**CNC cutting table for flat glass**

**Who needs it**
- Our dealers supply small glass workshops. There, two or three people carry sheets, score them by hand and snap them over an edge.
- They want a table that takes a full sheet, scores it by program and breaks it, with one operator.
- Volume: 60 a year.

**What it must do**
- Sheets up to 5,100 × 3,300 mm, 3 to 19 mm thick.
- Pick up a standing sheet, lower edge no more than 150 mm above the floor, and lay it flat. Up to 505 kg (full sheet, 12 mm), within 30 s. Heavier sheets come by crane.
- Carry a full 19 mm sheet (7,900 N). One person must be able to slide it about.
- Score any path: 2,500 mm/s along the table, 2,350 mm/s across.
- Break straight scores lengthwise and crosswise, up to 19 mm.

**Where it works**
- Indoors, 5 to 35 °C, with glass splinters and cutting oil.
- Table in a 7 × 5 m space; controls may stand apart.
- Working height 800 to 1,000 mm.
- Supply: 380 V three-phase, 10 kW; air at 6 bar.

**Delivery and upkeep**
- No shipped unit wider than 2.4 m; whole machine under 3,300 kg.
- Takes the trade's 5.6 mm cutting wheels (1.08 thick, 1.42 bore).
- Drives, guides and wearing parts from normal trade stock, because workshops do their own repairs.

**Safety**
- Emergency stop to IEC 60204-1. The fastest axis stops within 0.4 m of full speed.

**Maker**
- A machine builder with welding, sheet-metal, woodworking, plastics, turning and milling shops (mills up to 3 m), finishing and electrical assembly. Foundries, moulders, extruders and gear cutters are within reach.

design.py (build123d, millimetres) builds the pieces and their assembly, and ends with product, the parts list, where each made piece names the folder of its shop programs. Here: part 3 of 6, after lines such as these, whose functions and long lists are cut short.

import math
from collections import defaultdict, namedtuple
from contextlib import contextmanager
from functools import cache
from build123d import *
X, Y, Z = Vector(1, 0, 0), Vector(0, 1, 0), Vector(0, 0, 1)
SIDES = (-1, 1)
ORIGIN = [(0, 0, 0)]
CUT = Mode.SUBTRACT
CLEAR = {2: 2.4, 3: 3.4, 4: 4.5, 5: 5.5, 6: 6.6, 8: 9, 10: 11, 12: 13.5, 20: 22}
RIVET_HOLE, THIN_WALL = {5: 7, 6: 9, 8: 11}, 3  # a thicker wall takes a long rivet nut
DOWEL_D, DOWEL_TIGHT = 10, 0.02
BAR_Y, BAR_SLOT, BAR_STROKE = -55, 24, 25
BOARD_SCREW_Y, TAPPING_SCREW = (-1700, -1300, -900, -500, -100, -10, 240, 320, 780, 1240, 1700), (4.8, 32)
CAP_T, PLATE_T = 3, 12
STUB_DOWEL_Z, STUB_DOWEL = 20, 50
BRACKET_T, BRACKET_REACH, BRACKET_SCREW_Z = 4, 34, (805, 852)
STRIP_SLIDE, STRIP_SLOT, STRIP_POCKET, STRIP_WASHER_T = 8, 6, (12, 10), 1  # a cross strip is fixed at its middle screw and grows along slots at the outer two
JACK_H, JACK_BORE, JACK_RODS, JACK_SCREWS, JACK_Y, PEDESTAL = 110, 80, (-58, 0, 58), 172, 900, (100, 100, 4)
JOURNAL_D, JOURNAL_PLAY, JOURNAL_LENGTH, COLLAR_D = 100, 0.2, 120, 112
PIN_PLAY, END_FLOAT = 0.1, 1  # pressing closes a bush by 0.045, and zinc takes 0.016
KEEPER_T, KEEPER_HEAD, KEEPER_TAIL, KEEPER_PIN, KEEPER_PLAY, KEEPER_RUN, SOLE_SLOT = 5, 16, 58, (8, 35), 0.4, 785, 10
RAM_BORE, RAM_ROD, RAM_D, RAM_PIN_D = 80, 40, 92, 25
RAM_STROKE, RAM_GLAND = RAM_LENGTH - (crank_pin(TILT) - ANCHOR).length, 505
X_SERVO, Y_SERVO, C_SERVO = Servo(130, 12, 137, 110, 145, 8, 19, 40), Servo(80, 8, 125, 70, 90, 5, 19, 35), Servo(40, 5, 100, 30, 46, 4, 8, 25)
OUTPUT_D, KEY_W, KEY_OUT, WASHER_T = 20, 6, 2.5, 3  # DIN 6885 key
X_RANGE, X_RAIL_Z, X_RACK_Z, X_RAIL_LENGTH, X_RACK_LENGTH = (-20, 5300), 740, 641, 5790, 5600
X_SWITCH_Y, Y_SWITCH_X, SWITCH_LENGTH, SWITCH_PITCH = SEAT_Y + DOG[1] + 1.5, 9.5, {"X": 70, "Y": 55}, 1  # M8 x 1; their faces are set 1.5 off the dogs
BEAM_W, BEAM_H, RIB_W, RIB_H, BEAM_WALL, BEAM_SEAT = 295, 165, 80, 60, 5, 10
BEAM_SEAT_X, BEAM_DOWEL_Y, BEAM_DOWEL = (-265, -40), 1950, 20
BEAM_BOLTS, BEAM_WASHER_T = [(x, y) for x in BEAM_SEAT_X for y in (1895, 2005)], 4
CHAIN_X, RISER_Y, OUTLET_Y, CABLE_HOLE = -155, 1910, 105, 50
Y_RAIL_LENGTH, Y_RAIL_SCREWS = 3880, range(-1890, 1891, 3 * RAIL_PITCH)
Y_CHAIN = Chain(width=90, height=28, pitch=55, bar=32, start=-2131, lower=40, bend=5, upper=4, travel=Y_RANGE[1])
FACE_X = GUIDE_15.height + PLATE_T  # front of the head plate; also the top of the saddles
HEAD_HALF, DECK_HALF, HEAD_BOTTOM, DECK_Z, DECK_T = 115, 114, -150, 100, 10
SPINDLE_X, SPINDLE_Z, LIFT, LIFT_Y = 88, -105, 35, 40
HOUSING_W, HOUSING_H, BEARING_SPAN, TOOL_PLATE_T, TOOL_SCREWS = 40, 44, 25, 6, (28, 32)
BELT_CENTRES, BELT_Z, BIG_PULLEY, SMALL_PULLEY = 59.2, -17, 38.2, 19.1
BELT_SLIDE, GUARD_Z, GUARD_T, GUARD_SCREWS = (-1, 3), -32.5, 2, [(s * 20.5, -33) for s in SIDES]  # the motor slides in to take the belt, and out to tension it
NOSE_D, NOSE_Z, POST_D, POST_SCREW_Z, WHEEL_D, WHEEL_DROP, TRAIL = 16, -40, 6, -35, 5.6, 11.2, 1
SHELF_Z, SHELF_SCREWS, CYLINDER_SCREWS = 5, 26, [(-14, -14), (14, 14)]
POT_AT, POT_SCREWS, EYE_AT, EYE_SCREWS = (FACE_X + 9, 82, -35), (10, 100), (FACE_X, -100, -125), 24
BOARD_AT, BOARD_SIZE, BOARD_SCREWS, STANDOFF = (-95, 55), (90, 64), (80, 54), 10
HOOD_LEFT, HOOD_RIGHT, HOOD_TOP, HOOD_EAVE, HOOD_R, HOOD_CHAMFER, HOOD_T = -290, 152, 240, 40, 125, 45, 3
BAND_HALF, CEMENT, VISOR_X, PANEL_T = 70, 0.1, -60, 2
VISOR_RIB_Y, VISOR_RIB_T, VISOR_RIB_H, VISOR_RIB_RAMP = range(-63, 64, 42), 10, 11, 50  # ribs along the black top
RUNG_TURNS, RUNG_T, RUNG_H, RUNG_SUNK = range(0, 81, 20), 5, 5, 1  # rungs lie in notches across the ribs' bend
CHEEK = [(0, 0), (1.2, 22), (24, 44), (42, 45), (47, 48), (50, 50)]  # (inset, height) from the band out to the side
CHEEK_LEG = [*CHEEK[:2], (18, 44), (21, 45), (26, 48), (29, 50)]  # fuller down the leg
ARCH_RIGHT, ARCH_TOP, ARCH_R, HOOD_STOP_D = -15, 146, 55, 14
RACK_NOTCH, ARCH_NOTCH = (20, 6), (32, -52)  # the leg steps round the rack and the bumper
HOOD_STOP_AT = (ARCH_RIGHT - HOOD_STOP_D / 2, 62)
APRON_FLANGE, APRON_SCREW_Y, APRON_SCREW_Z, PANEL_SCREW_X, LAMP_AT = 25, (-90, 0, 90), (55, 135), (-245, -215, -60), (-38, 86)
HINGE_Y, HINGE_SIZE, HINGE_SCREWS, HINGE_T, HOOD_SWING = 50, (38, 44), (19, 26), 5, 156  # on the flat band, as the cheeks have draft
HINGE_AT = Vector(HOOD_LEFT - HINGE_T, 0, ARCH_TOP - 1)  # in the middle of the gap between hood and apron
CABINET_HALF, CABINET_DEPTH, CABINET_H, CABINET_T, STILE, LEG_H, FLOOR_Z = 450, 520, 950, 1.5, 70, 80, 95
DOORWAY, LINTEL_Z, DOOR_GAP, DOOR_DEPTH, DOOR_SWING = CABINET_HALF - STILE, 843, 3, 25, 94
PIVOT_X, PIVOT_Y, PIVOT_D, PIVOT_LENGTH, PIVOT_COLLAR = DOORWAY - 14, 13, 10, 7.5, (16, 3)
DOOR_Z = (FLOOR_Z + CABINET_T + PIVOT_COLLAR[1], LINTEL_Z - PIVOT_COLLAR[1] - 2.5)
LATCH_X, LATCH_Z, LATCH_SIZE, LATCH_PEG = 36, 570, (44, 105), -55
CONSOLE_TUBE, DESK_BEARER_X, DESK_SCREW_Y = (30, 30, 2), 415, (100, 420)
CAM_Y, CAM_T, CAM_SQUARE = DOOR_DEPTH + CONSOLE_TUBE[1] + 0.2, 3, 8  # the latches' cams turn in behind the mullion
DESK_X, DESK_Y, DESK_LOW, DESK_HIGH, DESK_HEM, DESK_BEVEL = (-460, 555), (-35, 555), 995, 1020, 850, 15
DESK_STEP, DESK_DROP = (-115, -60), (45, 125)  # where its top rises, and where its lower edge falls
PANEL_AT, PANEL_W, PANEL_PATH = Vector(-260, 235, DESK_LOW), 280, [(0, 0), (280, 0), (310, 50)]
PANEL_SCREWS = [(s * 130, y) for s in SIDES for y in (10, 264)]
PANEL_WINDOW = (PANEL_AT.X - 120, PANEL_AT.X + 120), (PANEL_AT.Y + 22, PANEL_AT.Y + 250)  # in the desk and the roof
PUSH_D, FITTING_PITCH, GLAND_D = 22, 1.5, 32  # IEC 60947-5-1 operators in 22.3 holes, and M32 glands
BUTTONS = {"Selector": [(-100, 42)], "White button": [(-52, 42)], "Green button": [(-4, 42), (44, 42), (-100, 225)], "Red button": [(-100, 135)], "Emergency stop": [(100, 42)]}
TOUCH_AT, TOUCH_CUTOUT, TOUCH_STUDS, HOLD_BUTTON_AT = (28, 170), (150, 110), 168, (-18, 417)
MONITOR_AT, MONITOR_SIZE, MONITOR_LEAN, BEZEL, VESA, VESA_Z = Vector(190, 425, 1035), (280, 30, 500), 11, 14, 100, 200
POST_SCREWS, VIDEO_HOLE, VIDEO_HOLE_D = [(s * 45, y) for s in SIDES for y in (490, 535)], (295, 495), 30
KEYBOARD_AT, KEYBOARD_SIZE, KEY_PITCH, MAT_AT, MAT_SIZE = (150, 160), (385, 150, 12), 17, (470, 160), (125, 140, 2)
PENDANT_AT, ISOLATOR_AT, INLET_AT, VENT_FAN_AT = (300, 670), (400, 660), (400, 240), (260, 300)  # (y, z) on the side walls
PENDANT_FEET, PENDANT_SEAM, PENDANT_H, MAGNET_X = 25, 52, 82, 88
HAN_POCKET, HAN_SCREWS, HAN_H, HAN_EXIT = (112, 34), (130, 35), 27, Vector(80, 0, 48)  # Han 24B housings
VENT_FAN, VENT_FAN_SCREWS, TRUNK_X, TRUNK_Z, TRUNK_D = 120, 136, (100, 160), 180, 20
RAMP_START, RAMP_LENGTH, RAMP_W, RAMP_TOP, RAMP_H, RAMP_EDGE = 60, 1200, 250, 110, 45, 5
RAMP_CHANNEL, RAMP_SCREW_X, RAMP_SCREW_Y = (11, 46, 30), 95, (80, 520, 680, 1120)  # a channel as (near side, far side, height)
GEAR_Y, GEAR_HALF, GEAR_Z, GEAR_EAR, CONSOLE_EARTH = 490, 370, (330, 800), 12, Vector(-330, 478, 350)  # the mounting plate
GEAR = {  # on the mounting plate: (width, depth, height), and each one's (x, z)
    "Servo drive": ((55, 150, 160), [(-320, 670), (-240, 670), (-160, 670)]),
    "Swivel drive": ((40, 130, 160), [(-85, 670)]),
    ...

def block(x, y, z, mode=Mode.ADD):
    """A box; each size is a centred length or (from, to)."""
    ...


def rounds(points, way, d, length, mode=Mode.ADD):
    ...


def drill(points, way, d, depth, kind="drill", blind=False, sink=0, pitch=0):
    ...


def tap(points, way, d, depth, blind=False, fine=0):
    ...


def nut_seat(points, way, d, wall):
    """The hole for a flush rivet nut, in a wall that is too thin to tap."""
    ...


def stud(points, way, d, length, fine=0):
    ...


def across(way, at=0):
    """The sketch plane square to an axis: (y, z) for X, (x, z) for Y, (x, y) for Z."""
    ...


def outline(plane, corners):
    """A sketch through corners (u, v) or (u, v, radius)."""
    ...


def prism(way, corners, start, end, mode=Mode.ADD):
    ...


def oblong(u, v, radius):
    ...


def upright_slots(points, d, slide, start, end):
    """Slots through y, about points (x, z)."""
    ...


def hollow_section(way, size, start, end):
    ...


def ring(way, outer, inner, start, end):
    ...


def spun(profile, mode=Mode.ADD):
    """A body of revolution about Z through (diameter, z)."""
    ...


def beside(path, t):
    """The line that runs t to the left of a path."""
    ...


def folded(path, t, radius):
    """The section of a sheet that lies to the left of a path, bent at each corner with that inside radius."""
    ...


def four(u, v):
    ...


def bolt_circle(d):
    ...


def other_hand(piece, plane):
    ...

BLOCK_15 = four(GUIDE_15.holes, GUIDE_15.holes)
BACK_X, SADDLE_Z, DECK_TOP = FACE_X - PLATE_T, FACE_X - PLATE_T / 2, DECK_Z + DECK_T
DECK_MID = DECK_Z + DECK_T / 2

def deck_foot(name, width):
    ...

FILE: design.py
def make_pressure_valve():
    with BuildPart() as p:
        deck_foot("air", 50)
        block(50, 50, (3, 35))
        prism(Z, oblong(48, 48, 4), 35, 75)
    return p.part


def make_oil_valve():
    with BuildPart() as p:
        deck_foot("oil", 22)
        block(22, 34, (3, 24))
        rounds([(0, 0, 24)], Z, 22, 30)
    return p.part


def make_head_board():
    with BuildPart() as p:
        block(*BOARD_SIZE, (0, 1.6))
        rounds(four(*BOARD_SCREWS), Z, 3.2, 1.6, CUT)
    return p.part


def make_standoff():
    with BuildPart() as p:
        with BuildSketch():
            RegularPolygon(2.75, 6, major_radius=False)
        extrude(amount=STANDOFF)
        tap([(0, 0, STANDOFF)], -Z, 3, 7)
        stud(ORIGIN, -Z, 3, 6)
    return p.part


def make_edge_sensor():
    with BuildPart() as p:
        block((0, 18), 14, 40)
        rounds([(9, 0, -20)], -Z, 9, 2)
        drill([(0, 0, s * EYE_SCREWS / 2) for s in SIDES], X, CLEAR[3], 18)
    return p.part


def make_potentiometer():
    with BuildPart() as p:
        block(18, (-6, 20), (0, 110))
        rounds([(0, 11, 0)], Z, 5.1, 100, CUT)
        drill([(-9, 0, z) for z in POT_SCREWS], X, CLEAR[3], 18)
    return p.part


def make_potentiometer_rod():
    with BuildPart() as p:
        rounds(ORIGIN, Z, 5, 160)
        stud(ORIGIN, -Z, 4, TOOL_PLATE_T)
    return p.part


# ==== Lift and spindle, about the spindle's axis with z = 0 on the tool plate


def make_cylinder_shelf():
    back = FACE_X - SPINDLE_X
    with BuildPart() as p:
        block((back, 22), 45, (0, PLATE_T))
        drill(ORIGIN, Z, 16, PLATE_T)
        drill(CYLINDER_SCREWS, Z, CLEAR[5], PLATE_T)
        tap([(back, s * SHELF_SCREWS / 2, PLATE_T / 2) for s in SIDES], X, 5, 15, blind=True)
    return p.part


CYLINDER_Z = SHELF_Z + PLATE_T - SPINDLE_Z


def make_lift_cylinder():
    with BuildPart() as p:
        prism(Z, oblong(40, 40, 4), 0, 85)
        rounds(ORIGIN, Z, 12.1, 30, CUT)
        rounds([(0, 0, 30)], Z, 25, LIFT + 10, CUT)
        tap(CYLINDER_SCREWS, Z, 5, 15, blind=True)
    return p.part


def make_lift_piston():
    foot = HOUSING_H - CYLINDER_Z
    with BuildPart() as p:
        rounds([(0, 0, foot)], Z, 12, 30 + LIFT - foot)
        rounds([(0, 0, 30 + LIFT)], Z, 24.9, 10)
        stud([(0, 0, foot)], -Z, 8, 12)
    return p.part


SPINDLE_HOUSING_Y, BEARING_D, BEARING_H, BLOCK_SINK = (-23, 62), 28, 8, 14
BEARING_TOP = BEARING_SPAN + 2 * BEARING_H


def make_spindle_housing():
    bolts = [(HOUSING_W / 2, LIFT_Y + y, HOUSING_H / 2 + z) for y, z in BLOCK_15]
    with BuildPart() as p:
        block(HOUSING_W, SPINDLE_HOUSING_Y, (0, HOUSING_H))
        spun([(0, 0), (BEARING_D + 1, 0), (BEARING_D, 0.5), (BEARING_D, BEARING_TOP), (23, BEARING_TOP), (23, HOUSING_H), (0, HOUSING_H)], CUT)  # H7 for two 6001
        tap(four(*TOOL_SCREWS), Z, 4, 12, blind=True)
        tap([(0, LIFT_Y, HOUSING_H)], -Z, 8, 15, blind=True)
        drill(bolts, -X, CLEAR[4], HOUSING_W)
        rounds(bolts, -X, 8, BLOCK_SINK, CUT)
    return p.part


POT_ROD = (POT_AT[0] - SPINDLE_X, POT_AT[1] + 11)
TOOL_HALF, TOOL_END = 25, -85


def make_tool_plate():
    z, (x, y) = -TOOL_PLATE_T, POT_ROD
    with BuildPart() as p:
        prism(Z, [(-TOOL_HALF, TOOL_END, 4), (TOOL_HALF, TOOL_END, 4), (TOOL_HALF, 50, 10), (-12, y + 9, 6), (x - 7, y + 9, 4), (x - 7, y - 12, 4), (-19, y - 25, 5), (-19, 20, 5), (-TOOL_HALF, 12, 3)], z, 0)
        rounds([(0, 0, z)], Z, 23, -z, CUT)
        with BuildSketch() as slots, Locations((0, sum(BELT_SLIDE) / 2 - BELT_CENTRES)):
            SlotCenterToCenter(BELT_SLIDE[1] - BELT_SLIDE[0], C_SERVO.pilot + 0.1, rotation=90)
            with Locations(*bolt_circle(C_SERVO.circle)):
                SlotCenterToCenter(BELT_SLIDE[1] - BELT_SLIDE[0], CLEAR[4], rotation=90)
        extrude(slots.sketch, z, mode=CUT)
        drill(four(*TOOL_SCREWS), -Z, CLEAR[4], -z)
        tap([POT_ROD], -Z, 4, -z)
        tap(GUARD_SCREWS, -Z, 3, -z)
    return p.part


def make_belt_guard():
    feet = [(x, y, GUARD_Z) for x, y in GUARD_SCREWS]
    with BuildPart() as p:
        for inset, mode in ((0, Mode.ADD), (GUARD_T, CUT)):
            half, end = TOOL_HALF - inset, TOOL_END + inset
            prism(Z, [(-half, end, 4 - inset), (half, end, 4 - inset), (half, half, 13 - inset), (-half, half, 13 - inset)], GUARD_Z + inset, -TOOL_PLATE_T, mode)
        rounds(feet, Z, 7.4, -TOOL_PLATE_T - GUARD_Z)
        rounds([(0, 0, GUARD_Z)], Z, NOSE_D + 2, GUARD_T, CUT)
        drill(feet, Z, CLEAR[3], -TOOL_PLATE_T - GUARD_Z, sink=6.75)
    return p.part


SPINDLE_TOP = BEARING_TOP + 11
SPINDLE = [(NOSE_D, NOSE_Z), (NOSE_D, 0), (12, 0), (12, BEARING_TOP - 2.3), (11.4, BEARING_TOP - 2), (10, BEARING_TOP - 2), (10, SPINDLE_TOP - 0.7), (8.6, SPINDLE_TOP)]


def make_spindle():
    with BuildPart() as p:
        spun([(0, NOSE_Z), *SPINDLE, (0, SPINDLE_TOP)])  # M10 x 1 at the top
        drill([(0, 0, NOSE_Z)], Z, 5.5, 51, blind=True)  # oil way
        drill([(0, 0, SPINDLE_TOP)], -Z, 4.2, 42, blind=True)
        drill([(0, 0, NOSE_Z)], Z, POST_D, 13, "ream", blind=True)
        tap([(0, 0, SPINDLE_TOP)], -Z, 5, 7, blind=True)
        tap([(NOSE_D / 2, 0, POST_SCREW_Z)], -X, 3, 6)
    return p.part


INNER_SPACER, OUTER_SPACER = (16, 12.2), (BEARING_D - 0.2, 24)


def spacer(outer, inner):
    with BuildPart() as p:
        ring(Z, outer, inner, 0, BEARING_SPAN)
    return p.part


def make_inner_spacer():
    return spacer(*INNER_SPACER)


def make_outer_spacer():
    return spacer(*OUTER_SPACER)


def make_bearing_inner():
    with BuildPart() as p:
        ring(Z, 17.1, 12, 0, BEARING_H)
    return p.part


def make_bearing_outer():
    with BuildPart() as p:
        ring(Z, BEARING_D, 17.2, 0, BEARING_H)
    return p.part


def pulley(d, bore, hub, screw):
    """Flanged; z = 0 in the middle of the belt, the hub above; drawn without teeth, at its pitch diameter"""
    with BuildPart() as p:
        spun([(bore, -6), (d + 5, -6), (d + 5, -5), (d, -5), (d, 5), (d + 5, 5), (d + 5, 6), (hub, 6), (hub, 13), (bore, 13)])
        tap([(hub / 2, 0, 9)], -X, screw, (hub - bore) / 2 + 1)
    return p.part


def make_spindle_pulley():
    return pulley(BIG_PULLEY, NOSE_D, 26, 3)


def make_motor_pulley():
    return pulley(SMALL_PULLEY, C_SERVO.shaft, 18, 3)


def make_belt():
    lean = math.asin((BIG_PULLEY - SMALL_PULLEY) / 2 / BELT_CENTRES)
    with BuildPart() as p:
        with BuildSketch():
            for back, mode in ((1.5, Mode.ADD), (0, CUT)):
                big, small = BIG_PULLEY / 2 + back, SMALL_PULLEY / 2 + back
                ends = [(s * r * math.cos(lean), y - r * math.sin(lean)) for y, r, s in ((0, big, 1), (0, big, -1), (-BELT_CENTRES, small, -1), (-BELT_CENTRES, small, 1))]
                with BuildLine():
                    ThreePointArc(ends[0], (0, big), ends[1])
                    Line(ends[1], ends[2])
                    ThreePointArc(ends[2], (0, -BELT_CENTRES - small), ends[3])
                    Line(ends[3], ends[0])
                make_face(mode=mode)
        extrude(amount=4.5, both=True)
    return p.part


def make_oil_swivel():
    with BuildPart() as p:
        rounds(ORIGIN, Z, 11, 22)
        stud(ORIGIN, -Z, 5, 4)
        rounds([(0, 0, -4)], Z, 2, 26, CUT)
    return p.part


POST = [(7, -13.2), (11, -7), (11, 0), (POST_D - 0.02, 0), (POST_D - 0.02, 11.5), (POST_D - 1, 12)]
WHEEL_SLOT, SLOT_TOP, FLAT_X, FLAT_Z = 1.15, -7.5, 2.5, (1.5, 8.5)
WHEEL_T, WHEEL_BORE, AXLE = 1.08, 1.42, (1.39, 4.2)  # the trade's standard wheel 5.6 x 1.08 x 1.42 and its carbide axle
BLADE_HALF, LEAF_T, LEAF_SCREW = 2.4, 0.4, (2.6, -3.5)


def make_pillar_post():
    """The axle slips into a stepped hole, and a leaf that swings aside keeps it in."""
    with BuildPart() as p:
        spun([(0, POST[0][1]), *POST, (0, POST[-1][1])])
        for s in SIDES:
            block(12, (s * BLADE_HALF, s * 6), (POST[0][1], -1), CUT)
        drill([(0, 0, POST[-1][1])], -Z, 2, 20, blind=True)  # oil way
        rounds([(-TRAIL, BLADE_HALF, -WHEEL_DROP)], -Y, WHEEL_BORE, AXLE[1] + 0.02, CUT)
        rounds([(-TRAIL, 0, -WHEEL_DROP)], -Y, 1, BLADE_HALF, CUT)
        tap([(LEAF_SCREW[0], BLADE_HALF, LEAF_SCREW[1])], -Y, 2, 2 * BLADE_HALF)
        block(12, WHEEL_SLOT, (POST[0][1], SLOT_TOP), CUT)
        prism(Y, oblong((FLAT_X, POST_D), FLAT_Z, 1.5), -POST_D, POST_D, CUT)  # the set screw on this flat clocks the wheel
    return p.part


def make_axle_leaf():
    screw, axle = Vector(LEAF_SCREW), Vector(-TRAIL, -WHEEL_DROP)
    with BuildPart() as p:
        with BuildSketch(across(Y, BLADE_HALF)), Locations((screw + axle) / 2):
            SlotCenterToCenter((screw - axle).length, 3.8, rotation=(screw - axle).get_angle(X))
        extrude(amount=LEAF_T, dir=Y)
        rounds([(screw.X, BLADE_HALF, screw.Y)], Y, CLEAR[2], LEAF_T, CUT)
    return p.part


def make_wheel_axle():
    with BuildPart() as p:
        rounds(ORIGIN, Z, *AXLE)
    return p.part


def make_cutting_wheel():
    bevel, half = WHEEL_T / math.tan(math.radians(145 / 2)), WHEEL_T / 2
    with BuildPart() as p:
        spun([(WHEEL_BORE, -half), (WHEEL_D - bevel, -half), (WHEEL_D, 0), (WHEEL_D - bevel, half), (WHEEL_BORE, half)])
    return p.part


# ==== Hood


def cheek_form(inside):
    """The rear cheek before trimming, or the tool that it is drawn over; y = 0 at its rim."""
    rows, leg = [beside([*rim, (100, rim[-1][1])], -HOOD_T)[:-1] if inside else rim for rim in (CHEEK, CHEEK_LEG)]
    rows = [(rows[0][0], 0), *rows[1:]]
    sections = []
    for (inset, y), (leg_inset, _) in zip(rows, leg):
        draft = y * CHEEK[1][0] / CHEEK[1][1] + HOOD_T * inside
        left, right, top, low = HOOD_LEFT + draft, HOOD_RIGHT - leg_inset, HOOD_TOP - inset, HEAD_BOTTOM - 30 + draft
        left += 1.6 * (y == CHEEK[-1][1])  # the sheet rounds this edge
        bevel = max(draft, y - CHEEK[1][1] + CHEEK[1][0] + math.sqrt(2) * HOOD_T * inside)
        corner, r = HOOD_CHAMFER + math.sqrt(2) * bevel - inset + HOOD_LEFT - left, 10 - HOOD_T * inside
        sections.append(outline(across(Y, y), [(left, low, r), (right, low, r), (right, top, HOOD_R - inset), (left + corner, top, r), (left, top - corner, r)]))
    with BuildPart() as p:
        loft(sections, ruled=True)
    return p.part


ARCH = [(HOOD_LEFT - 20, ARCH_TOP), (ARCH_RIGHT, ARCH_TOP, ARCH_R), (ARCH_RIGHT, RACK_NOTCH[1], 6), (*RACK_NOTCH, 8), (RACK_NOTCH[0], ARCH_NOTCH[1] + 15, 10), (*ARCH_NOTCH, 10),
        (ARCH_NOTCH[0], HEAD_BOTTOM - 20), (HOOD_LEFT - 20, HEAD_BOTTOM - 20)]


def make_rear_cheek():
    with BuildPart() as p:
        add(cheek_form(inside=False))
        add(cheek_form(inside=True), mode=CUT)
        block(800, 200, (HEAD_BOTTOM - 50, HEAD_BOTTOM), CUT)
        prism(Y, ARCH, -1, 60, CUT)
    return p.part


def make_front_cheek():
    return other_hand(make_rear_cheek(), Plane.XZ)


def hinge_screws(leaf):
    """On the outer face of the apron (-1) or the hood (1)."""
    return [Vector(HOOD_LEFT, s * HINGE_Y + k * HINGE_SCREWS[0] / 2, HINGE_AT.Z + leaf * HINGE_SCREWS[1] / 2) for s in SIDES for k in SIDES]


def make_hood_band():
    path = [(VISOR_X, HOOD_TOP), (HOOD_LEFT + HOOD_CHAMFER, HOOD_TOP), (HOOD_LEFT, HOOD_TOP - HOOD_CHAMFER), (HOOD_LEFT, ARCH_TOP)]
    with BuildPart() as p:
        prism(Y, folded(path, HOOD_T, 10 - HOOD_T), CEMENT - BAND_HALF, BAND_HALF - CEMENT)
        rounds(hinge_screws(1), X, CLEAR[4], HOOD_T, CUT)
    return p.part


VISOR = [(HOOD_RIGHT, HEAD_BOTTOM), (HOOD_RIGHT, HOOD_TOP), (VISOR_X, HOOD_TOP)]

RUNGS = [Pos(HOOD_RIGHT - HOOD_R, 0, HOOD_TOP - HOOD_R) * Rot(0, turn, 0) * Pos(0, 0, HOOD_R + VISOR_RIB_H - RUNG_SUNK - RUNG_H) for turn in RUNG_TURNS]


def make_visor():
    with BuildPart() as p:
        prism(Y, folded(VISOR, HOOD_T, HOOD_R - HOOD_T), CEMENT - BAND_HALF, BAND_HALF - CEMENT)
    return p.part


def make_visor_rib():
    right, top = HOOD_RIGHT + VISOR_RIB_H, HOOD_TOP + VISOR_RIB_H
    crest = [(VISOR_X, HOOD_TOP + HOOD_T), (VISOR_X + VISOR_RIB_RAMP, top, 40), (right, top, HOOD_R + VISOR_RIB_H), (right, VISOR_RIB_RAMP, 40), (HOOD_RIGHT + HOOD_T, 0)]
    with BuildPart() as p:
        prism(Y, [(HOOD_RIGHT, 0), (HOOD_RIGHT, HOOD_TOP, HOOD_R), (VISOR_X, HOOD_TOP), *crest], -VISOR_RIB_T / 2, VISOR_RIB_T / 2)
        with Locations(*RUNGS):
            Box(RUNG_T + 2 * CEMENT, VISOR_RIB_T, VISOR_RIB_H, align=(Align.CENTER, Align.CENTER, Align.MIN), mode=CUT)
    return p.part


def make_visor_rung():
    with BuildPart() as p:
        block(RUNG_T, 2 * VISOR_RIB_Y[-1] + VISOR_RIB_T, (0, RUNG_H))
    return p.part


APRON_BOLTS = [(HOOD_LEFT + APRON_FLANGE - 8, z) for z in APRON_SCREW_Z]


def make_apron():
    """Closes the head under the hinges."""
    toe = HOOD_LEFT + APRON_FLANGE
    with BuildPart() as p:
        prism(Z, folded([(toe, DECK_HALF), (HOOD_LEFT, DECK_HALF), (HOOD_LEFT, -DECK_HALF), (toe, -DECK_HALF)], HOOD_T, HOOD_T), HOOD_EAVE + 2, ARCH_TOP - 2)
        rounds(hinge_screws(-1) + [(HOOD_LEFT, y, DECK_MID) for y in APRON_SCREW_Y], X, CLEAR[4], HOOD_T, CUT)
        for s in SIDES:
            tap([(x, s * DECK_HALF, z) for x, z in APRON_BOLTS], Y * -s, 3, HOOD_T)
    return p.part


def make_hinge_strip():  # behind the wall, takes the hinges' screws
    with BuildPart() as p:
        block((0, 4), 2 * BAND_HALF - 1, 16)
        tap([(0, at.Y, 0) for at in hinge_screws(1)], X, 4, 4)
    return p.part


def hinge_leaf(leaf, knuckles):
    """About the hinge's pin."""
    length, span = HINGE_SIZE
    block((0, HINGE_T), length, (leaf * (HINGE_T + 0.2), leaf * span / 2))
    for start, end in knuckles:
        rounds([(0, start, 0)], Y, 2 * HINGE_T, end - start)
        block((0, HINGE_T), (start, end), (0, leaf * 2 * HINGE_T))
    drill([(0, s * HINGE_SCREWS[0] / 2, leaf * HINGE_SCREWS[1] / 2) for s in SIDES], X, CLEAR[4], HINGE_T)


def make_fixed_leaf():
    half = HINGE_SIZE[0] / 2
    with BuildPart() as p:
        hinge_leaf(-1, [(-half, -half / 2), (half / 2, half)])
        rounds([(0, -half, 0)], Y, 5, 2 * half)
    return p.part


def make_moving_leaf():
    half = HINGE_SIZE[0] / 4 - 0.1
    with BuildPart() as p:
        hinge_leaf(1, [(-half, half)])
        rounds([(0, -half, 0)], Y, 5, 2 * half, CUT)
    return p.part


def make_hood_stop():  # the shut hood's arch lies against it, clear of the rack
    with BuildPart() as p:
        rounds(ORIGIN, Z, HOOD_STOP_D, 7)
        fillet(p.edges().sort_by(Axis.Z)[-1], 2)
        stud(ORIGIN, -Z, 4, 10)
    return p.part


def make_lamp():  # lit while the head scores
    with BuildPart() as p:
        rounds(ORIGIN, Z, 14, 8)
        fillet(p.edges().sort_by(Axis.Z)[-1], 5)
        stud(ORIGIN, -Z, 8, 14, fine=SWITCH_PITCH)
    return p.part


def hood_panel(windows, lamp=False):
    right, low, top = ARCH_RIGHT + 5, HOOD_EAVE + 2, ARCH_TOP + 6
    with BuildPart() as p:
        prism(Y, [(HOOD_LEFT, low, 3), (right, low, 3), (right, top, 3), (HOOD_LEFT + 24, top, 3), (HOOD_LEFT + 16, top - 8, 3), (HOOD_LEFT, top - 8, 3)], -PANEL_T / 2, PANEL_T / 2)
        rounds([(x, -PANEL_T / 2, z) for x, z in [HOOD_STOP_AT, *[(x, DECK_MID) for x in PANEL_SCREW_X]]], Y, CLEAR[4], PANEL_T, CUT)
        rounds([(x, -PANEL_T / 2, z) for x, z in APRON_BOLTS], Y, CLEAR[3], PANEL_T, CUT)
        if lamp:
            rounds([(LAMP_AT[0], -PANEL_T / 2, LAMP_AT[1])], Y, 8.2, PANEL_T, CUT)
        for x, z in windows:
            prism(Y, oblong(x, z, 2), -PANEL_T, PANEL_T, CUT)
    return p.part


def make_front_panel():
    chain = ((CHAIN_X - Y_CHAIN.width / 2 - 2, CHAIN_X + Y_CHAIN.width / 2 + 2), (DECK_TOP - 1, 200))
    return hood_panel([chain, ((-265, -175), (84, 96)), ((-262, -240), (52, 68))], lamp=True)


def make_rear_panel():
    return hood_panel([((-245, -75), (50, DECK_Z - 1))])


# ==== Operator console


def console_side(s):
    """x = 0 on its outer face; the returns at front and back are the stiles and legs."""
    path, wall = [(-s * STILE, 0), (0, 0), (0, CABINET_DEPTH), (-s * STILE, CABINET_DEPTH)][::s], sorted((0, -s * CABINET_T))
    (y, z), window, pitch = (INLET_AT, HAN_POCKET[::-1], HAN_SCREWS[::-1]) if s < 0 else (VENT_FAN_AT, (VENT_FAN + 3,) * 2, (VENT_FAN_SCREWS,) * 2)
    with BuildPart() as p:
        prism(Z, folded(path, CABINET_T, 2), CAP_T, CABINET_H)
        prism(X, oblong((STILE, CABINET_DEPTH - STILE), (-LEG_H, LEG_H), 10), *wall, CUT)
        prism(X, [(y + u, z + v, r) for u, v, r in oblong(*window, 2)], *wall, CUT)
        rounds([(0, y + u, z + v) for u, v in four(*pitch)], X * -s, CLEAR[4], CABINET_T, CUT)
        if s < 0:
            rounds([(0, *ISOLATOR_AT)], X, PUSH_D + 0.3, CABINET_T, CUT)
    return p.part


def make_left_console_side():
    return console_side(-1)


def make_right_console_side():
    return console_side(1)


def make_console_foot():
    with BuildPart() as p:
        prism(Z, oblong(STILE, STILE, 3.5), 0, CAP_T)
    return p.part


def pivot_holes(z):
    rounds([(s * PIVOT_X, PIVOT_Y, z) for s in SIDES], Z, PIVOT_D + 0.4, CABINET_T, CUT)


def make_console_floor():
    half, lip = CABINET_HALF - CABINET_T, FLOOR_Z + 20
    with BuildPart() as p:
        prism(Y, folded([(-half, lip), (-half, FLOOR_Z), (half, FLOOR_Z), (half, lip)], CABINET_T, 2), CABINET_T + 2, CABINET_DEPTH - CABINET_T - 2)
        pivot_holes(FLOOR_Z)
    return p.part


def make_console_lintel():
    with BuildPart() as p:
        prism(X, folded([(0, CABINET_H), (0, LINTEL_Z), (DOOR_DEPTH + CONSOLE_TUBE[1] + 5, LINTEL_Z)], CABINET_T, 2), -DOORWAY, DOORWAY)
        pivot_holes(LINTEL_Z)
    return p.part


def make_console_mullion():
    with BuildPart() as p:
        hollow_section(Z, CONSOLE_TUBE, FLOOR_Z + CABINET_T, LINTEL_Z)
    return p.part


def make_console_back():
    with BuildPart() as p:
        block(2 * DOORWAY, (-CABINET_T, 0), (LEG_H, CABINET_H))
        rounds([(x, 0, TRUNK_Z) for x in TRUNK_X], -Y, GLAND_D + 0.3, CABINET_T, CUT)
        upright_slots([(x, 870) for x in range(-330, -60, 15)], 5, 70, -CABINET_T, 0)  # the fan's air leaves over the drives
    return p.part


def make_console_roof():
    with BuildPart() as p:
        prism(Z, oblong(2 * CABINET_HALF, (0, CABINET_DEPTH), 3.5), 0, CABINET_T)
        prism(Z, oblong(*PANEL_WINDOW, 10), 0, CABINET_T, CUT)
        rounds([VIDEO_HOLE], Z, VIDEO_HOLE_D, CABINET_T, CUT)
        rounds([(s * DESK_BEARER_X, y) for s in SIDES for y in DESK_SCREW_Y], Z, 8, CABINET_T, CUT)
    return p.part


def gear_screws(name):
    (_, _, height), places = GEAR[name]
    return [Vector(x, GEAR_Y, z + s * (height / 2 + GEAR_EAR)) for x, z in places for s in SIDES]


def make_mounting_plate():
    back = CABINET_DEPTH - CABINET_T
    with BuildPart() as p:
        prism(Z, folded([(-GEAR_HALF, back), (-GEAR_HALF, GEAR_Y), (GEAR_HALF, GEAR_Y), (GEAR_HALF, back)], PANEL_T, 2), *GEAR_Z)
        tap([at for name in GEAR for at in gear_screws(name)], Y, 4, PANEL_T)
    return p.part


def make_earth_boss():
    with BuildPart() as p:
        block(25, (0, PLATE_T), 25)
        tap(ORIGIN, Y, 6, PLATE_T)
    return p.part


def console_door(s):
    (low, high), edges = DOOR_Z, sorted((s * DOOR_GAP, s * (DOORWAY - DOOR_GAP)))
    with BuildPart() as p:
        prism(X, folded([(DOOR_DEPTH, high), (0, high), (0, low), (DOOR_DEPTH, low)], CABINET_T, 2), *edges)
        rounds([(s * LATCH_X, 0, LATCH_Z)], Y, PUSH_D + 0.3, CABINET_T, CUT)
        rounds([(s * LATCH_X, 0, LATCH_Z + LATCH_PEG)], Y, CLEAR[6], CABINET_T, CUT)
        for z, way in zip(DOOR_Z, (Z, -Z)):
            nut_seat([(s * PIVOT_X, PIVOT_Y, z)], way, 6, CABINET_T)
    return p.part


def make_left_door():
    return console_door(-1)


def make_right_door():
    return console_door(1)


PIVOT_BUSH = [(PIVOT_D - 0.6, PIVOT_LENGTH), (PIVOT_D, PIVOT_LENGTH - 0.3), (PIVOT_D, PIVOT_COLLAR[1]), PIVOT_COLLAR, (PIVOT_COLLAR[0], 0)]


def make_pivot_bush():  # screwed to a door's edge, it turns in the floor or the lintel
    with BuildPart() as p:
        spun([(CLEAR[6], PIVOT_LENGTH), *PIVOT_BUSH, (CLEAR[6], 0)])
    return p.part


def make_latch_body():
    """z = 0 on the door's face, y up."""
    width, height = LATCH_SIZE
    with BuildPart() as p:
        prism(Z, oblong(width, (25 - height, 25), 3), 0, 4)
        stud(ORIGIN, -Z, PUSH_D, 40, fine=FITTING_PITCH)
        rounds([(0, LATCH_PEG, 0)], -Z, 6, 4)
        rounds([(0, 0, 4)], -Z, 12.1, 44, CUT)
    return p.part


def make_latch_handle():
    with BuildPart() as p:
        prism(Z, oblong(28, (-70, 15), 5), 4.1, 10)
        rounds([(0, 0, 5)], -Z, 12, CAM_Y + 5)
        rounds([(0, 0, -CAM_Y)], Z, 17, CAM_Y - 40.1)
        block(CAM_SQUARE, CAM_SQUARE, (-CAM_Y, 0.3 - CAM_Y - CAM_T))
        tap([(0, 0, 0.3 - CAM_Y - CAM_T)], Z, 6, 14, blind=True)
    return p.part


def make_latch_cam():
    with BuildPart() as p:
        prism(Z, oblong((-11, LATCH_X - 4), 20, 8), 0, CAM_T)
        block(CAM_SQUARE + 0.2, CAM_SQUARE + 0.2, (0, CAM_T), CUT)
    return p.part


DESK = [(DESK_X[1], DESK_HEM), (DESK_X[1], DESK_HIGH - DESK_BEVEL), (DESK_X[1] - DESK_BEVEL, DESK_HIGH), (DESK_STEP[1], DESK_HIGH),
        (DESK_STEP[0], DESK_LOW), (DESK_X[0] + DESK_BEVEL, DESK_LOW), (DESK_X[0], DESK_LOW - DESK_BEVEL), (DESK_X[0], CABINET_H - 5)]
DESK_INSIDE = (DESK_Y[0] + CABINET_T, DESK_Y[1] - CABINET_T)


def make_desk_top():
    with BuildPart() as p:
        prism(Y, folded(DESK, CABINET_T, 2), *DESK_INSIDE)
        prism(Z, oblong(*PANEL_WINDOW, 10), DESK_LOW - CABINET_T, DESK_LOW, CUT)
        rounds([(*HOLD_BUTTON_AT, DESK_HIGH)], -Z, PUSH_D + 0.3, CABINET_T, CUT)
        rounds([(*VIDEO_HOLE, DESK_HIGH)], -Z, VIDEO_HOLE_D, CABINET_T, CUT)
        nut_seat([PANEL_AT + at for at in PANEL_SCREWS] + [(MONITOR_AT.X + x, y, DESK_HIGH) for x, y in POST_SCREWS], -Z, 5, CABINET_T)
    return p.part


def make_desk_face():
    with BuildPart() as p:
        prism(Y, [(*corner, 3.5) for corner in (*DESK, (DESK_DROP[0], DESK[-1][1]), (DESK_DROP[1], DESK_HEM))], 0, CABINET_T)
    return p.part


def make_desk_bearer():
    with BuildPart() as p:
        hollow_section(Y, CONSOLE_TUBE, *DESK_INSIDE)
        nut_seat([(0, y, -CONSOLE_TUBE[1] / 2) for y in DESK_SCREW_Y], Z, 6, CONSOLE_TUBE[2])
    return p.part


def make_button_panel():
    x, y = TOUCH_AT
    with BuildPart() as p:
        prism(X, folded(PANEL_PATH, PANEL_T, 2), -PANEL_W / 2, PANEL_W / 2)
        prism(Z, [(x + u, y + v, r) for u, v, r in oblong(*TOUCH_CUTOUT, 2)], 0, PANEL_T, CUT)
        rounds([(x + s * TOUCH_STUDS / 2, y) for s in SIDES], Z, CLEAR[4], PANEL_T, CUT)
        rounds([at for places in BUTTONS.values() for at in places], Z, PUSH_D + 0.3, PANEL_T, CUT)
        rounds(PANEL_SCREWS, Z, 6, PANEL_T, CUT)
    return p.part


def operator(head, grip=None):
    """A button or switch with its contacts in the neck; z = 0 on the panel."""
    with BuildPart() as p:
        spun([(0, 0), (29, 0), (29, 6), *head, (0, head[-1][1])])
        stud(ORIGIN, -Z, PUSH_D, 14, fine=FITTING_PITCH)
        rounds(ORIGIN, -Z, 19, 36)
        if grip:
            block(*grip)
    return p.part


FLUSH_HEAD = [(26, 9), (22, 9), (22, 13), (20, 14)]


def make_white_button():
    return operator(FLUSH_HEAD)


def make_green_button():
    return operator(FLUSH_HEAD)


def make_red_button():
    return operator(FLUSH_HEAD)


def make_selector():
    return operator(FLUSH_HEAD, grip=(7, 19, (13, 27)))


def make_emergency_stop():
    return operator([(22, 10), (22, 22), (40, 24), (40, 32), (30, 37)])


def make_hold_button():
    return operator([(56, 8), (56, 20), (48, 28), (20, 32), (20, 38), (16, 40)])


def make_ring_nut():
    with BuildPart() as p:
        rounds(ORIGIN, Z, 29, 7)
        tap(ORIGIN, Z, PUSH_D, 7, fine=FITTING_PITCH)
    return p.part


def make_touch_panel():
    width, height = TOUCH_CUTOUT
    with BuildPart() as p:
        prism(Z, oblong(TOUCH_STUDS + 14, height + 20, 4), 0, 4)
        block(width, height - 10, (3, 4), CUT)
        prism(Z, oblong(width - 2, height - 2, 2), -30, 0)
        stud([(s * TOUCH_STUDS / 2, 0, 0) for s in SIDES], -Z, 4, 10)
    return p.part


MONITOR = Pos(MONITOR_AT) * Rot(-MONITOR_LEAN, 0, 0)
VESA_HOLES = [Vector(x, MONITOR_SIZE[1], VESA_Z + z) for x, z in four(VESA, VESA)]  # VESA 100


def screen_pane(mode, front):
    width, _, height = MONITOR_SIZE
    block(width - 2 * BEZEL, (front, 3), (BEZEL, height - BEZEL), mode)


def make_monitor():
    """Upright, about the middle of its lower front edge."""
    width, depth, height = MONITOR_SIZE
    with BuildPart() as p:
        prism(Y, oblong(width, (0, height), 5), 0, depth)
        chamfer(p.faces().sort_by(Axis.Y)[-1].edges(), 4)
        screen_pane(CUT, 0)
        tap(VESA_HOLES, -Y, 4, 10, blind=True)
    return p.part


def make_monitor_screen():
    with BuildPart() as p:
        screen_pane(Mode.ADD, 1)
    return p.part


def make_monitor_post():
    top, back = (MONITOR * Pos(0, MONITOR_SIZE[1], VESA_Z + VESA / 2 + 15)).position, MONITOR.y_axis.direction
    heel = top.Y - (top.Z - DESK_HIGH) * math.tan(math.radians(MONITOR_LEAN))
    with BuildPart() as p:
        prism(X, folded([(top.Y, top.Z), (heel, DESK_HIGH), (DESK_Y[1] - 8, DESK_HIGH)], BRACKET_T, BRACKET_T), top.X - 65, top.X + 65)
        rounds([(MONITOR * Pos(at)).position for at in VESA_HOLES], back, CLEAR[4], BRACKET_T, CUT)
        rounds([(top.X + x, y, DESK_HIGH) for x, y in POST_SCREWS], Z, 6, BRACKET_T, CUT)
    return p.part


KEY_ROWS = [  # from the front, each key's width in pitches; a negative one is a gap
    [1.25, 1.25, 1.25, 6.25, 1.25, 1.25, 1.25, 1.25, 1, 1, 1, 2, 1, 1],
    [2.25, *[1] * 10, 2.75, -1, 1, -1, *[1] * 4],
    [1.75, *[1] * 11, 2.25, -3, *[1] * 4],
    [1.5, *[1] * 12, 1.5, *[1] * 7],
    [*[1] * 13, 2, *[1] * 7],
    [1, -1, *[1] * 4, -0.5, *[1] * 4, -0.5, *[1] * 7, -4],
]


def make_keyboard():
    width, depth, height = KEYBOARD_SIZE
    with BuildPart() as p:
        prism(Z, oblong(width, depth, 8), 0, height)
        with BuildSketch(Plane.XY.offset(height)):
            for row, keys in enumerate(KEY_ROWS):
                x = -sum(map(abs, keys)) / 2
                for key in keys:
                    if key > 0:
                        with Locations(((x + key / 2) * KEY_PITCH, (row - 2.5) * (KEY_PITCH + 5))):
                            Rectangle(key * KEY_PITCH - 4, KEY_PITCH)
                    x += abs(key)
        extrude(amount=5)
    return p.part


def make_mouse_mat():
    with BuildPart() as p:
        prism(Z, oblong(*MAT_SIZE[:2], 8), 0, MAT_SIZE[2])
    return p.part


def make_mouse():
    with BuildPart() as p:
        with BuildSketch():
            SlotOverall(105, 58, rotation=90)
        extrude(amount=32)
        fillet(p.faces().sort_by(Axis.Z)[-1].edges(), 24)
        rounds([(-3, 26, 26)], X, 18, 6)
    return p.part


def pendant_shell(start, end):
    """Waisted, along x, with z = 0 on the wall."""
    half = [(-110, 36, 25), (-30, 36, 60), (0, 29, 60), (30, 38, 60), (110, 38, 25)]
    prism(Z, [(x, -y, r) for x, y, r in half] + half[::-1], start, end)


def make_pendant_back():
    with BuildPart() as p:
        pendant_shell(PENDANT_FEET, PENDANT_SEAM)
        tap([(s * MAGNET_X, 0, PENDANT_FEET) for s in SIDES], Z, 5, 12, blind=True)
    return p.part


def make_pot_magnet():
    with BuildPart() as p:
        spun([(0, 0), (32, 0), (32, 12), (16, 15), (16, PENDANT_FEET), (0, PENDANT_FEET)])
        stud([(0, 0, PENDANT_FEET)], Z, 5, 10)
    return p.part


def make_pendant_front():
    with BuildPart() as p:
        pendant_shell(PENDANT_SEAM, PENDANT_H)
        fillet(p.faces().sort_by(Axis.Z)[-1].edges(), 10)
    return p.part


def make_pendant_aerial():
    with BuildPart() as p:
        rounds([(60, 0, PENDANT_H)], Z, 10, 55)
        fillet(p.edges().sort_by(Axis.Z)[-1], 4)
    return p.part


def make_isolator_handle():
    with BuildPart() as p:
        prism(Z, oblong(66, 66, 6), 0, 8)
        rounds(ORIGIN, Z, 54, 20)
        prism(Z, oblong((-35, 55), 16, 6), 20, 38)
        stud(ORIGIN, -Z, PUSH_D, 12, fine=FITTING_PITCH)
    return p.part


def make_isolator():
    with BuildPart() as p:
        rounds(ORIGIN, Z, 32, 14)
        prism(Z, oblong(60, 54, 4), 14, 75)
        tap(ORIGIN, Z, PUSH_D, 14, fine=FITTING_PITCH)
    return p.part


def make_mains_inlet():
    length, width = HAN_POCKET
    with BuildPart() as p:
        prism(Z, oblong(HAN_SCREWS[0] + 10, HAN_SCREWS[1] + 10, 4), 0, 4)
        prism(Z, oblong(length + 8, width + 9, 4), 4, HAN_H)
        block(length, width, (HAN_H - 20, HAN_H), CUT)
        block(length - 4, width - 4, (-15, 0))
        drill(four(*HAN_SCREWS), Z, CLEAR[4], 4)
    return p.part


def make_hooded_plug():
    """z = 0 on its socket's rim; the cable leaves along +x."""
    length, width = HAN_POCKET
    with BuildPart() as p:
        prism(Z, oblong(length + 8, width + 9, 6), 0, 76)
        fillet(p.faces().sort_by(Axis.Z)[-1].edges(), 5)
        block(length, width, (-18, 0))
        rounds([HAN_EXIT], -X, 32, 25)
        rounds([(s * 35, -width / 2 - 10, 12) for s in SIDES], Y, 8, width + 20)  # for the locking levers, which are left off
    return p.part


def make_mains_plug():  # IEC 60309, 32 A, five poles; the cable enters at z = 0
    with BuildPart() as p:
        spun([(0, 0), (36, 0), (40, 30), (70, 60), (70, 125), (63.4, 125), (63.4, 170), (57, 170), (57, 130), (0, 130)])
        with Locations((0, 0, 130)), PolarLocations(15.15, 5):
            Cylinder(3, 38, align=(Align.CENTER, Align.CENTER, Align.MIN))
    return p.part


def make_cable_gland():
    with BuildPart() as p:
        add(nut(GLAND_D - 4, 36, 6))
        spun([(0, 0), (34, 0), (34, 24), (28, 30), (0, 30)])
        stud(ORIGIN, -Z, GLAND_D, 11, fine=FITTING_PITCH)
        rounds([(0, 0, 30)], -Z, TRUNK_D + 0.5, 41, CUT)
    return p.part


def make_gland_nut():
    with BuildPart() as p:
        add(nut(GLAND_D - 4, 41, 7))
        tap(ORIGIN, Z, GLAND_D, 7, fine=FITTING_PITCH)
    return p.part


def make_cable_ramp():
    """Lies over the trunks, along y; two butted lengths, drawn as one. Its screws go into the floor, and are left off"""
    half = [(RAMP_W / 2, 0), (RAMP_W / 2, RAMP_EDGE), (RAMP_TOP / 2, RAMP_H)]
    near, far, height = RAMP_CHANNEL
    holes = [(s * RAMP_SCREW_X, y) for s in SIDES for y in RAMP_SCREW_Y]
    with BuildPart() as p:
        prism(Y, half + [(-x, z) for x, z in half[::-1]], 0, RAMP_LENGTH)
        for s in SIDES:
            block((s * near, s * far), (0, RAMP_LENGTH), (0, height), CUT)
        rounds([(x, y, 0) for x, y in holes], Z, 9, RAMP_H, CUT)
        rounds([(x, y, 10) for x, y in holes], Z, 20, RAMP_H, CUT)
    return p.part


def make_filter_fan():
    with BuildPart() as p:
        prism(Z, oblong(VENT_FAN_SCREWS + 14, VENT_FAN_SCREWS + 14, 5), 0, 4)
        block(VENT_FAN, VENT_FAN, (-55, 0))
        rounds([(0, 0, -53)], Z, VENT_FAN - 6, 53, CUT)
        for x in range(-36, 37, 9):
            block((x - 2.5, x + 2.5), 80, (-55, 4), CUT)
        drill(four(VENT_FAN_SCREWS, VENT_FAN_SCREWS), Z, CLEAR[4], 4)
    return p.part


def gear(name):  # y = 0 on the mounting plate
    (width, depth, height), _ = GEAR[name]
    with BuildPart() as p:
        block(width, (-depth, 0), height)
        block(30, (-2, 0), height + 2 * GEAR_EAR + 14)
        drill([(0, 0, s * (height / 2 + GEAR_EAR)) for s in SIDES], -Y, CLEAR[5], 2)
    return p.part


def make_servo_drive():
    return gear("Servo drive")


def make_swivel_drive():
    return gear("Swivel drive")


def make_controller():
    return gear("Controller")


def make_power_supply():
    return gear("Power supply")


def make_switchgear():
    return gear("Switchgear")


def make_terminal_rail():
    return gear("Terminal rail")


# ==== Standard parts

STANDARDS = {"Cap": "ISO4762", "Button": "ISO7380", "Sunk": "ISO10642", "Set": "ISO4026"}
CAP_HEAD = {2: 3.8, 3: 5.5, 4: 7, 5: 8.5, 6: 10, 8: 13, 10: 16, 12: 18}
BUTTON_HEAD = {3: 5.7, 4: 7.6, 5: 9.5, 6: 10.5, 8: 14}


def make_screw(kind, d, length):
    if kind == "Cap":
        head = [(d, 0), (CAP_HEAD[d], 0), (CAP_HEAD[d], d)]
    elif kind == "Button":
        head = [(d, 0), (BUTTON_HEAD[d], 0), (BUTTON_HEAD[d], 0.1 * d), (1.4 * d, 0.35 * d), (0.8 * d, 0.55 * d)]
    elif kind == "Sunk":
        head = [(d, -0.62 * d), (2.24 * d, 0)]
    else:
        head = [(d, 0)]
    with BuildPart() as p:
        spun([(0, -length), (d, -length), *head, (0, head[-1][1])])
        with BuildSketch(Plane.XY.offset(head[-1][1])):
            RegularPolygon((0.4 if kind == "Cap" else 0.28) * d, 6, major_radius=False)
        extrude(amount=-0.4 * d, mode=CUT)
    return p.part


def make_tapping_screw():
    return make_screw("Sunk", *TAPPING_SCREW)


def nut(d, flats, height):
    with BuildPart() as p:
        with BuildSketch():
            RegularPolygon(flats / 2, 6, major_radius=False)
        extrude(amount=height)
        spun([(d, 0), (flats - 0.2, 0), (1.2 * flats, 0.06 * flats), (1.2 * flats, height - 0.06 * flats), (flats - 0.2, height), (d, height)], Mode.INTERSECT)
    return p.part


def make_foot_nut():
    return nut(20, 30, 18)


def make_frame_nut():
    return nut(12, 18, 10.8)


def make_spindle_nut():
    return nut(10, 16, 5)


def lock_nut(d, flats, hexagon, height):
    with BuildPart() as p:
        add(nut(d, flats, hexagon))
        spun([(d, hexagon), (0.94 * flats, hexagon), (0.8 * flats, height), (d, height)])
    return p.part


def make_tow_nut():
    return lock_nut(6, 10, 5.2, 7)


def make_chain_nut():
    return lock_nut(5, 8, 4.7, 6.2)


def make_motor_nut():
    return lock_nut(4, 7, 3.2, 5)


def make_switch_nut():
    return nut(8, 13, 4)


def rivet_nut(d, length):
    """z = 0 on the wall's face; the bulge that setting raises behind the wall is left off"""
    body = RIVET_HOLE[d]
    with BuildPart() as p:
        spun([(0, -length), (body, -length), (body, -0.5), (body + 1, 0), (0, 0)])
        rounds(ORIGIN, -Z, body - 1.5, length - d - 1, CUT)
        tap([(0, 0, d + 1 - length)], -Z, d, d + 1)
    return p.part


def make_m5_rivet_nut():
    return rivet_nut(5, 12)


def make_m6_rivet_nut():
    return rivet_nut(6, 14)


def make_m8_rivet_nut():
    return rivet_nut(8, 16)


def make_long_m5_rivet_nut():
    return rivet_nut(5, 15)


def make_long_m6_rivet_nut():
    return rivet_nut(6, 17.5)


def make_long_m8_rivet_nut():
    return rivet_nut(8, 19)


def dowel(d, length):
    with BuildPart() as p:
        rounds(ORIGIN, Z, d, length)
        chamfer(p.edges().filter_by(GeomType.CIRCLE), d / 10)
    return p.part


def make_stub_dowel():
    return dowel(DOWEL_D, STUB_DOWEL)


def make_beam_dowel():
    return dowel(DOWEL_D, BEAM_DOWEL)


def make_keeper_pin():
    return dowel(*KEEPER_PIN)


def make_wide_washer():
    with BuildPart() as p:
        ring(Z, 23, 8.4, 0, BEAM_WASHER_T)
    return p.part


def make_strip_washer():
    with BuildPart() as p:
        ring(Z, 10, 5.3, 0, STRIP_WASHER_T)
    return p.part


LOCK_WASHER_T, EARTH_LUG_T, WIRE_ENTRY = 0.7, 1, Vector(20, 0, 3.3)


def make_lock_washer():  # drawn flat
    with BuildPart() as p:
        ring(Z, 11, 6.4, 0, LOCK_WASHER_T)
    return p.part


def make_earth_lug():
    with BuildPart() as p:
        ring(Z, 12, 6.4, 0, EARTH_LUG_T)
        block((4, 12), 5, (0, EARTH_LUG_T))
        rounds([WIRE_ENTRY], -X, 6, 11)
        rounds([WIRE_ENTRY], -X, 4, 11, CUT)
    return p.part


def make_pin_shim():  # picked to suit the welded fork
    with BuildPart() as p:
        ring(Z, 21, 15, 0, END_FLOAT)
    return p.part


def make_pin_washer():
    with BuildPart() as p:
        ring(Z, 44, 15, 0, WASHER_T)
    return p.part


def grommet(hole, wall):
    with BuildPart() as p:
        ring(Z, hole + 5, hole - 6, -2, wall + 2)
        spun([(hole, 0), (hole + 6, 0), (hole + 6, wall), (hole, wall)], CUT)
    return p.part


def make_grommet():
    return grommet(CABLE_HOLE, BEAM_WALL)


def make_desk_grommet():
    return grommet(VIDEO_HOLE_D, CABINET_T)


def make_pin_clip():
    with BuildPart() as p:
        ring(Z, 23, 12, 0, 1.3)
        block((0, 12), 10.2, (0, 1.3), CUT)
    return p.part


# ==== Bill of materials

STEEL, SHEET, ALUMINIUM = "mild steel S235", "steel DC01", "aluminium 6061-T6"
WHITE, ORANGE = "#f1f1ec paint", "#f4520f paint"
MADE = {
    (STEEL, WHITE): """Outer base beam, Inner base beam, Front base end, Rear base end, Front shelf tube, Rear shelf tube, Base cap, Edge cap, Foot plate,
        Outer leg, Peg leg, Inner leg, Front tie, Rear tie, Front end tie, Rear end tie, Stub, Rear stub, Front bearer, Rear bearer, Front side beam, Rear side beam,
        Side beam end, Switch dog, Buffer plate, Front joist, Rear joist, Front air joist, Rear air joist, Front end tube, Rear end tube, Left edge tube,
        Middle edge tube, Right edge tube, Rear edge tube, Slot end, Peg flange, Peg collar, Right roller bracket, Left roller bracket, Tray bracket, Long tray,
        Short tray, Air box, Air box lid, Duct, Pedestal, Cross carrier, Long carrier, Bar post, Strip backing, Tilt shaft, Lever, Crank, Journal,
        Bearing pad, Anchor beam, Anchor lug, Guide lug, End plate, Beam pad, Pad gusset, Housing lug, Tow bracket, Shaft cap, Joist cap, Joist lug, Striker, Apron,
        Console foot, Console mullion, Earth boss""",
    (STEEL, ORANGE): "Arm spine, Arm nose, Arm tail, Arm sole, Arm foot, Desk bearer",
    (STEEL, "black paint"): "Monitor post",
    (STEEL, "steel"): "Seat",
    (STEEL, "zinc steel"): "Pinion washer, Motor plate, Y stop, Hinge strip, Latch cam",
    (STEEL, "blackened steel"): "Keeper, Keeper stirrup",
    (SHEET, ORANGE): "Side skirt, Side peg skirt, Middle skirt, Middle peg skirt, End skirt, Service skirt, Middle end skirt, Desk top, Desk face",
    (SHEET, WHITE): """Front housing top, Front housing bottom, Rear housing top, Rear housing bottom, Housing face, Left console side, Right console side,
        Console floor, Console lintel, Console back, Console roof, Mounting plate, Left door, Right door, Button panel""",
    ("steel C45", "zinc steel"): "Arm pin, Ram pin",
    ("steel C45", "blackened steel"): "Guide pin",
    ("stainless steel 303", "stainless steel"): "Spindle, Inner spacer, Outer spacer",
    ("stainless steel 304", "stainless steel"): "Beam cap",
    ("phosphor bronze", "bronze"): "Pivot bush",
    ("aluminium 6063-T6", WHITE): """Beam, Rear trim, Front end trim, Rear end trim, Left trim, Middle trim, Right trim,
        Front liner, Middle liner, Rear liner, End liner""",
    (ALUMINIUM, "aluminium"): "Saddle, Motor web, Head plate, Bumper, Deck, Cylinder shelf, Spindle housing, Tool plate",
    ("aluminium 5052-H32", WHITE): "Front panel, Rear panel",
    ("plywood", "#242424 paint"): """Front left board, Front narrow board, Front wide board, Front right board,
        Middle left board, Middle narrow board, Middle wide board, Middle right board,
        Rear left board, Rear narrow board, Rear wide board, Rear right board, Slot filler""",
    ("felt", "#303030 felt"): """Front left felt, Front slit felt, Front plain felt, Front right felt,
        Rear left felt, Rear slit felt, Rear plain felt, Rear right felt""",
    ("HDPE", "#35c27f plastic"): "Front cross strip, Rear cross strip, Long strip, End strip",
    ("HDPE", "#f29a5c plastic"): "Foot pad",
    ("acetal (POM)", "black plastic"): "Guide roller",
    ("PA12", "black plastic"): "Belt guard",
    ("acrylic", "#34363a plastic"): "Visor, Visor rib, Visor rung",
    ("rubber EPDM", "black rubber"): "Arm facing",
    ("ABS", "#f4f4f2 plastic"): "Front cheek, Rear cheek, Hood band",
    ("FR4", "green plastic"): "Head board",
}
X_GUIDE, Y_GUIDE, LIFT_GUIDE = f"linear guide HGR25 x {X_RAIL_LENGTH} with two HGH25CA", f"linear guide HGR15 x {Y_RAIL_LENGTH} with two HGH15CA", "linear guide HGR15 x 120 with one HGH15CA"
X_RACK_SET, Y_RACK_SET = "rack and pinion set, module 2, 30 teeth, hardened", "rack and pinion set, module 1.5, 80 teeth, hardened"
X_REDUCER, Y_REDUCER = "planetary reducer 115, 3:1, clamp input", "planetary reducer 80, 8:1, clamp input"
X_MOTOR, Y_MOTOR, C_MOTOR = [f"AC servo motor 200 V {rating}, absolute encoder" for rating in ("850 W 5.39 N m", "750 W 2.39 N m", "100 W 0.32 N m")]
RAM = f"hydraulic cylinder {RAM_BORE}/{RAM_ROD} x {RAM_STROKE:.0f}, 100 bar, spherical eyes, screw-on rod end, dual counterbalance valve, end switches"  # the rod ends set how deep the stowed arms lie
JACK, LIFTER = f"guided air cylinder {JACK_BORE} x {BAR_STROKE}, single acting, 6 bar", "low-friction air cylinder 25 x 35, return spring 50 to 65 N, 6 bar"
ROLLER, PLUMMER, POT = "PU-coated conveyor roller 50 x 410", f"split plummer block {JOURNAL_D} with self-aligning bronze shells and a stepped cap", "linear potentiometer 5 k, 50 mm"
LOWER_CHAIN, UPPER_CHAIN = "covered energy chain 48 x 106, pitch 91, R140", "open energy chain 28 x 90, pitch 55, R85"
HOLDER, HINGE = "pillar post for a 5.6 cutting wheel, 6 mm shank, with axle leaf", "constant-torque hinge 38 x 44, 2.3 N m"
LATCH, DISPLAY = "quarter-turn cabinet latch with flat handle, stops and detents, 8 mm square", "21.5 inch monitor 24 V 25 W, VESA 100"
PENDANT = "radio jog pendant with its own cells and two M5 inserts"
CHAIN_ROLLER = "PVC conveyor roller 50 x 175 on ball bearings, 15 axle tapped M10"
BOUGHT = {  # name: what is ordered, finish, grams
    "Levelling foot": ("levelling foot M20 x 150 on a 110 plate", "zinc steel", 1300),
    "Tapping screw": ("countersunk self-tapping screw ST4.8 x 32", "zinc steel", 4.5),
    **{f"M{d} rivet nut": (f"steel rivet nut M{d}, grip 0.5 to 3, knurled, small countersunk head", "zinc steel", grams) for d, grams in ((5, 1.6), (6, 3), (8, 4.5))},
    **{f"Long M{d} rivet nut": (f"steel rivet nut M{d}, grip 3 to 5.5, knurled, small countersunk head", "zinc steel", grams) for d, grams in ((5, 2), (6, 3.6), (8, 5.3))},
    "Seat bed": ("steel-filled epoxy resin for bedding machine ways", "grey plastic", 1000),
    "Wide washer": ("hardened clamping washer DIN 6340, 8.4 x 23 x 4", "blackened steel", 11),
    "Earth lug": ("crimp ring lug M6 for the earth wire", "copper", 3),
    "Lock washer": ("serrated lock washer DIN 6798 A, 6.4 x 11", "zinc steel", 0.35),
    "Pin shim": ("shim washer DIN 988, 15 x 21 x 1", "steel", 1.3),
    "Pin washer": ("large washer DIN 9021, 15 x 44 x 3", "zinc steel", 32),
    "Grommet": ("EPDM cable grommet for a 50 hole in a 5 wall", "black rubber", 8),
    "X buffer": ("polyurethane buffer 54 x 38, M10 stud", "#c8184a plastic", 120),
    "Y buffer": ("polyurethane buffer 30 x 40, M8 stud", "#c8184a plastic", 42),
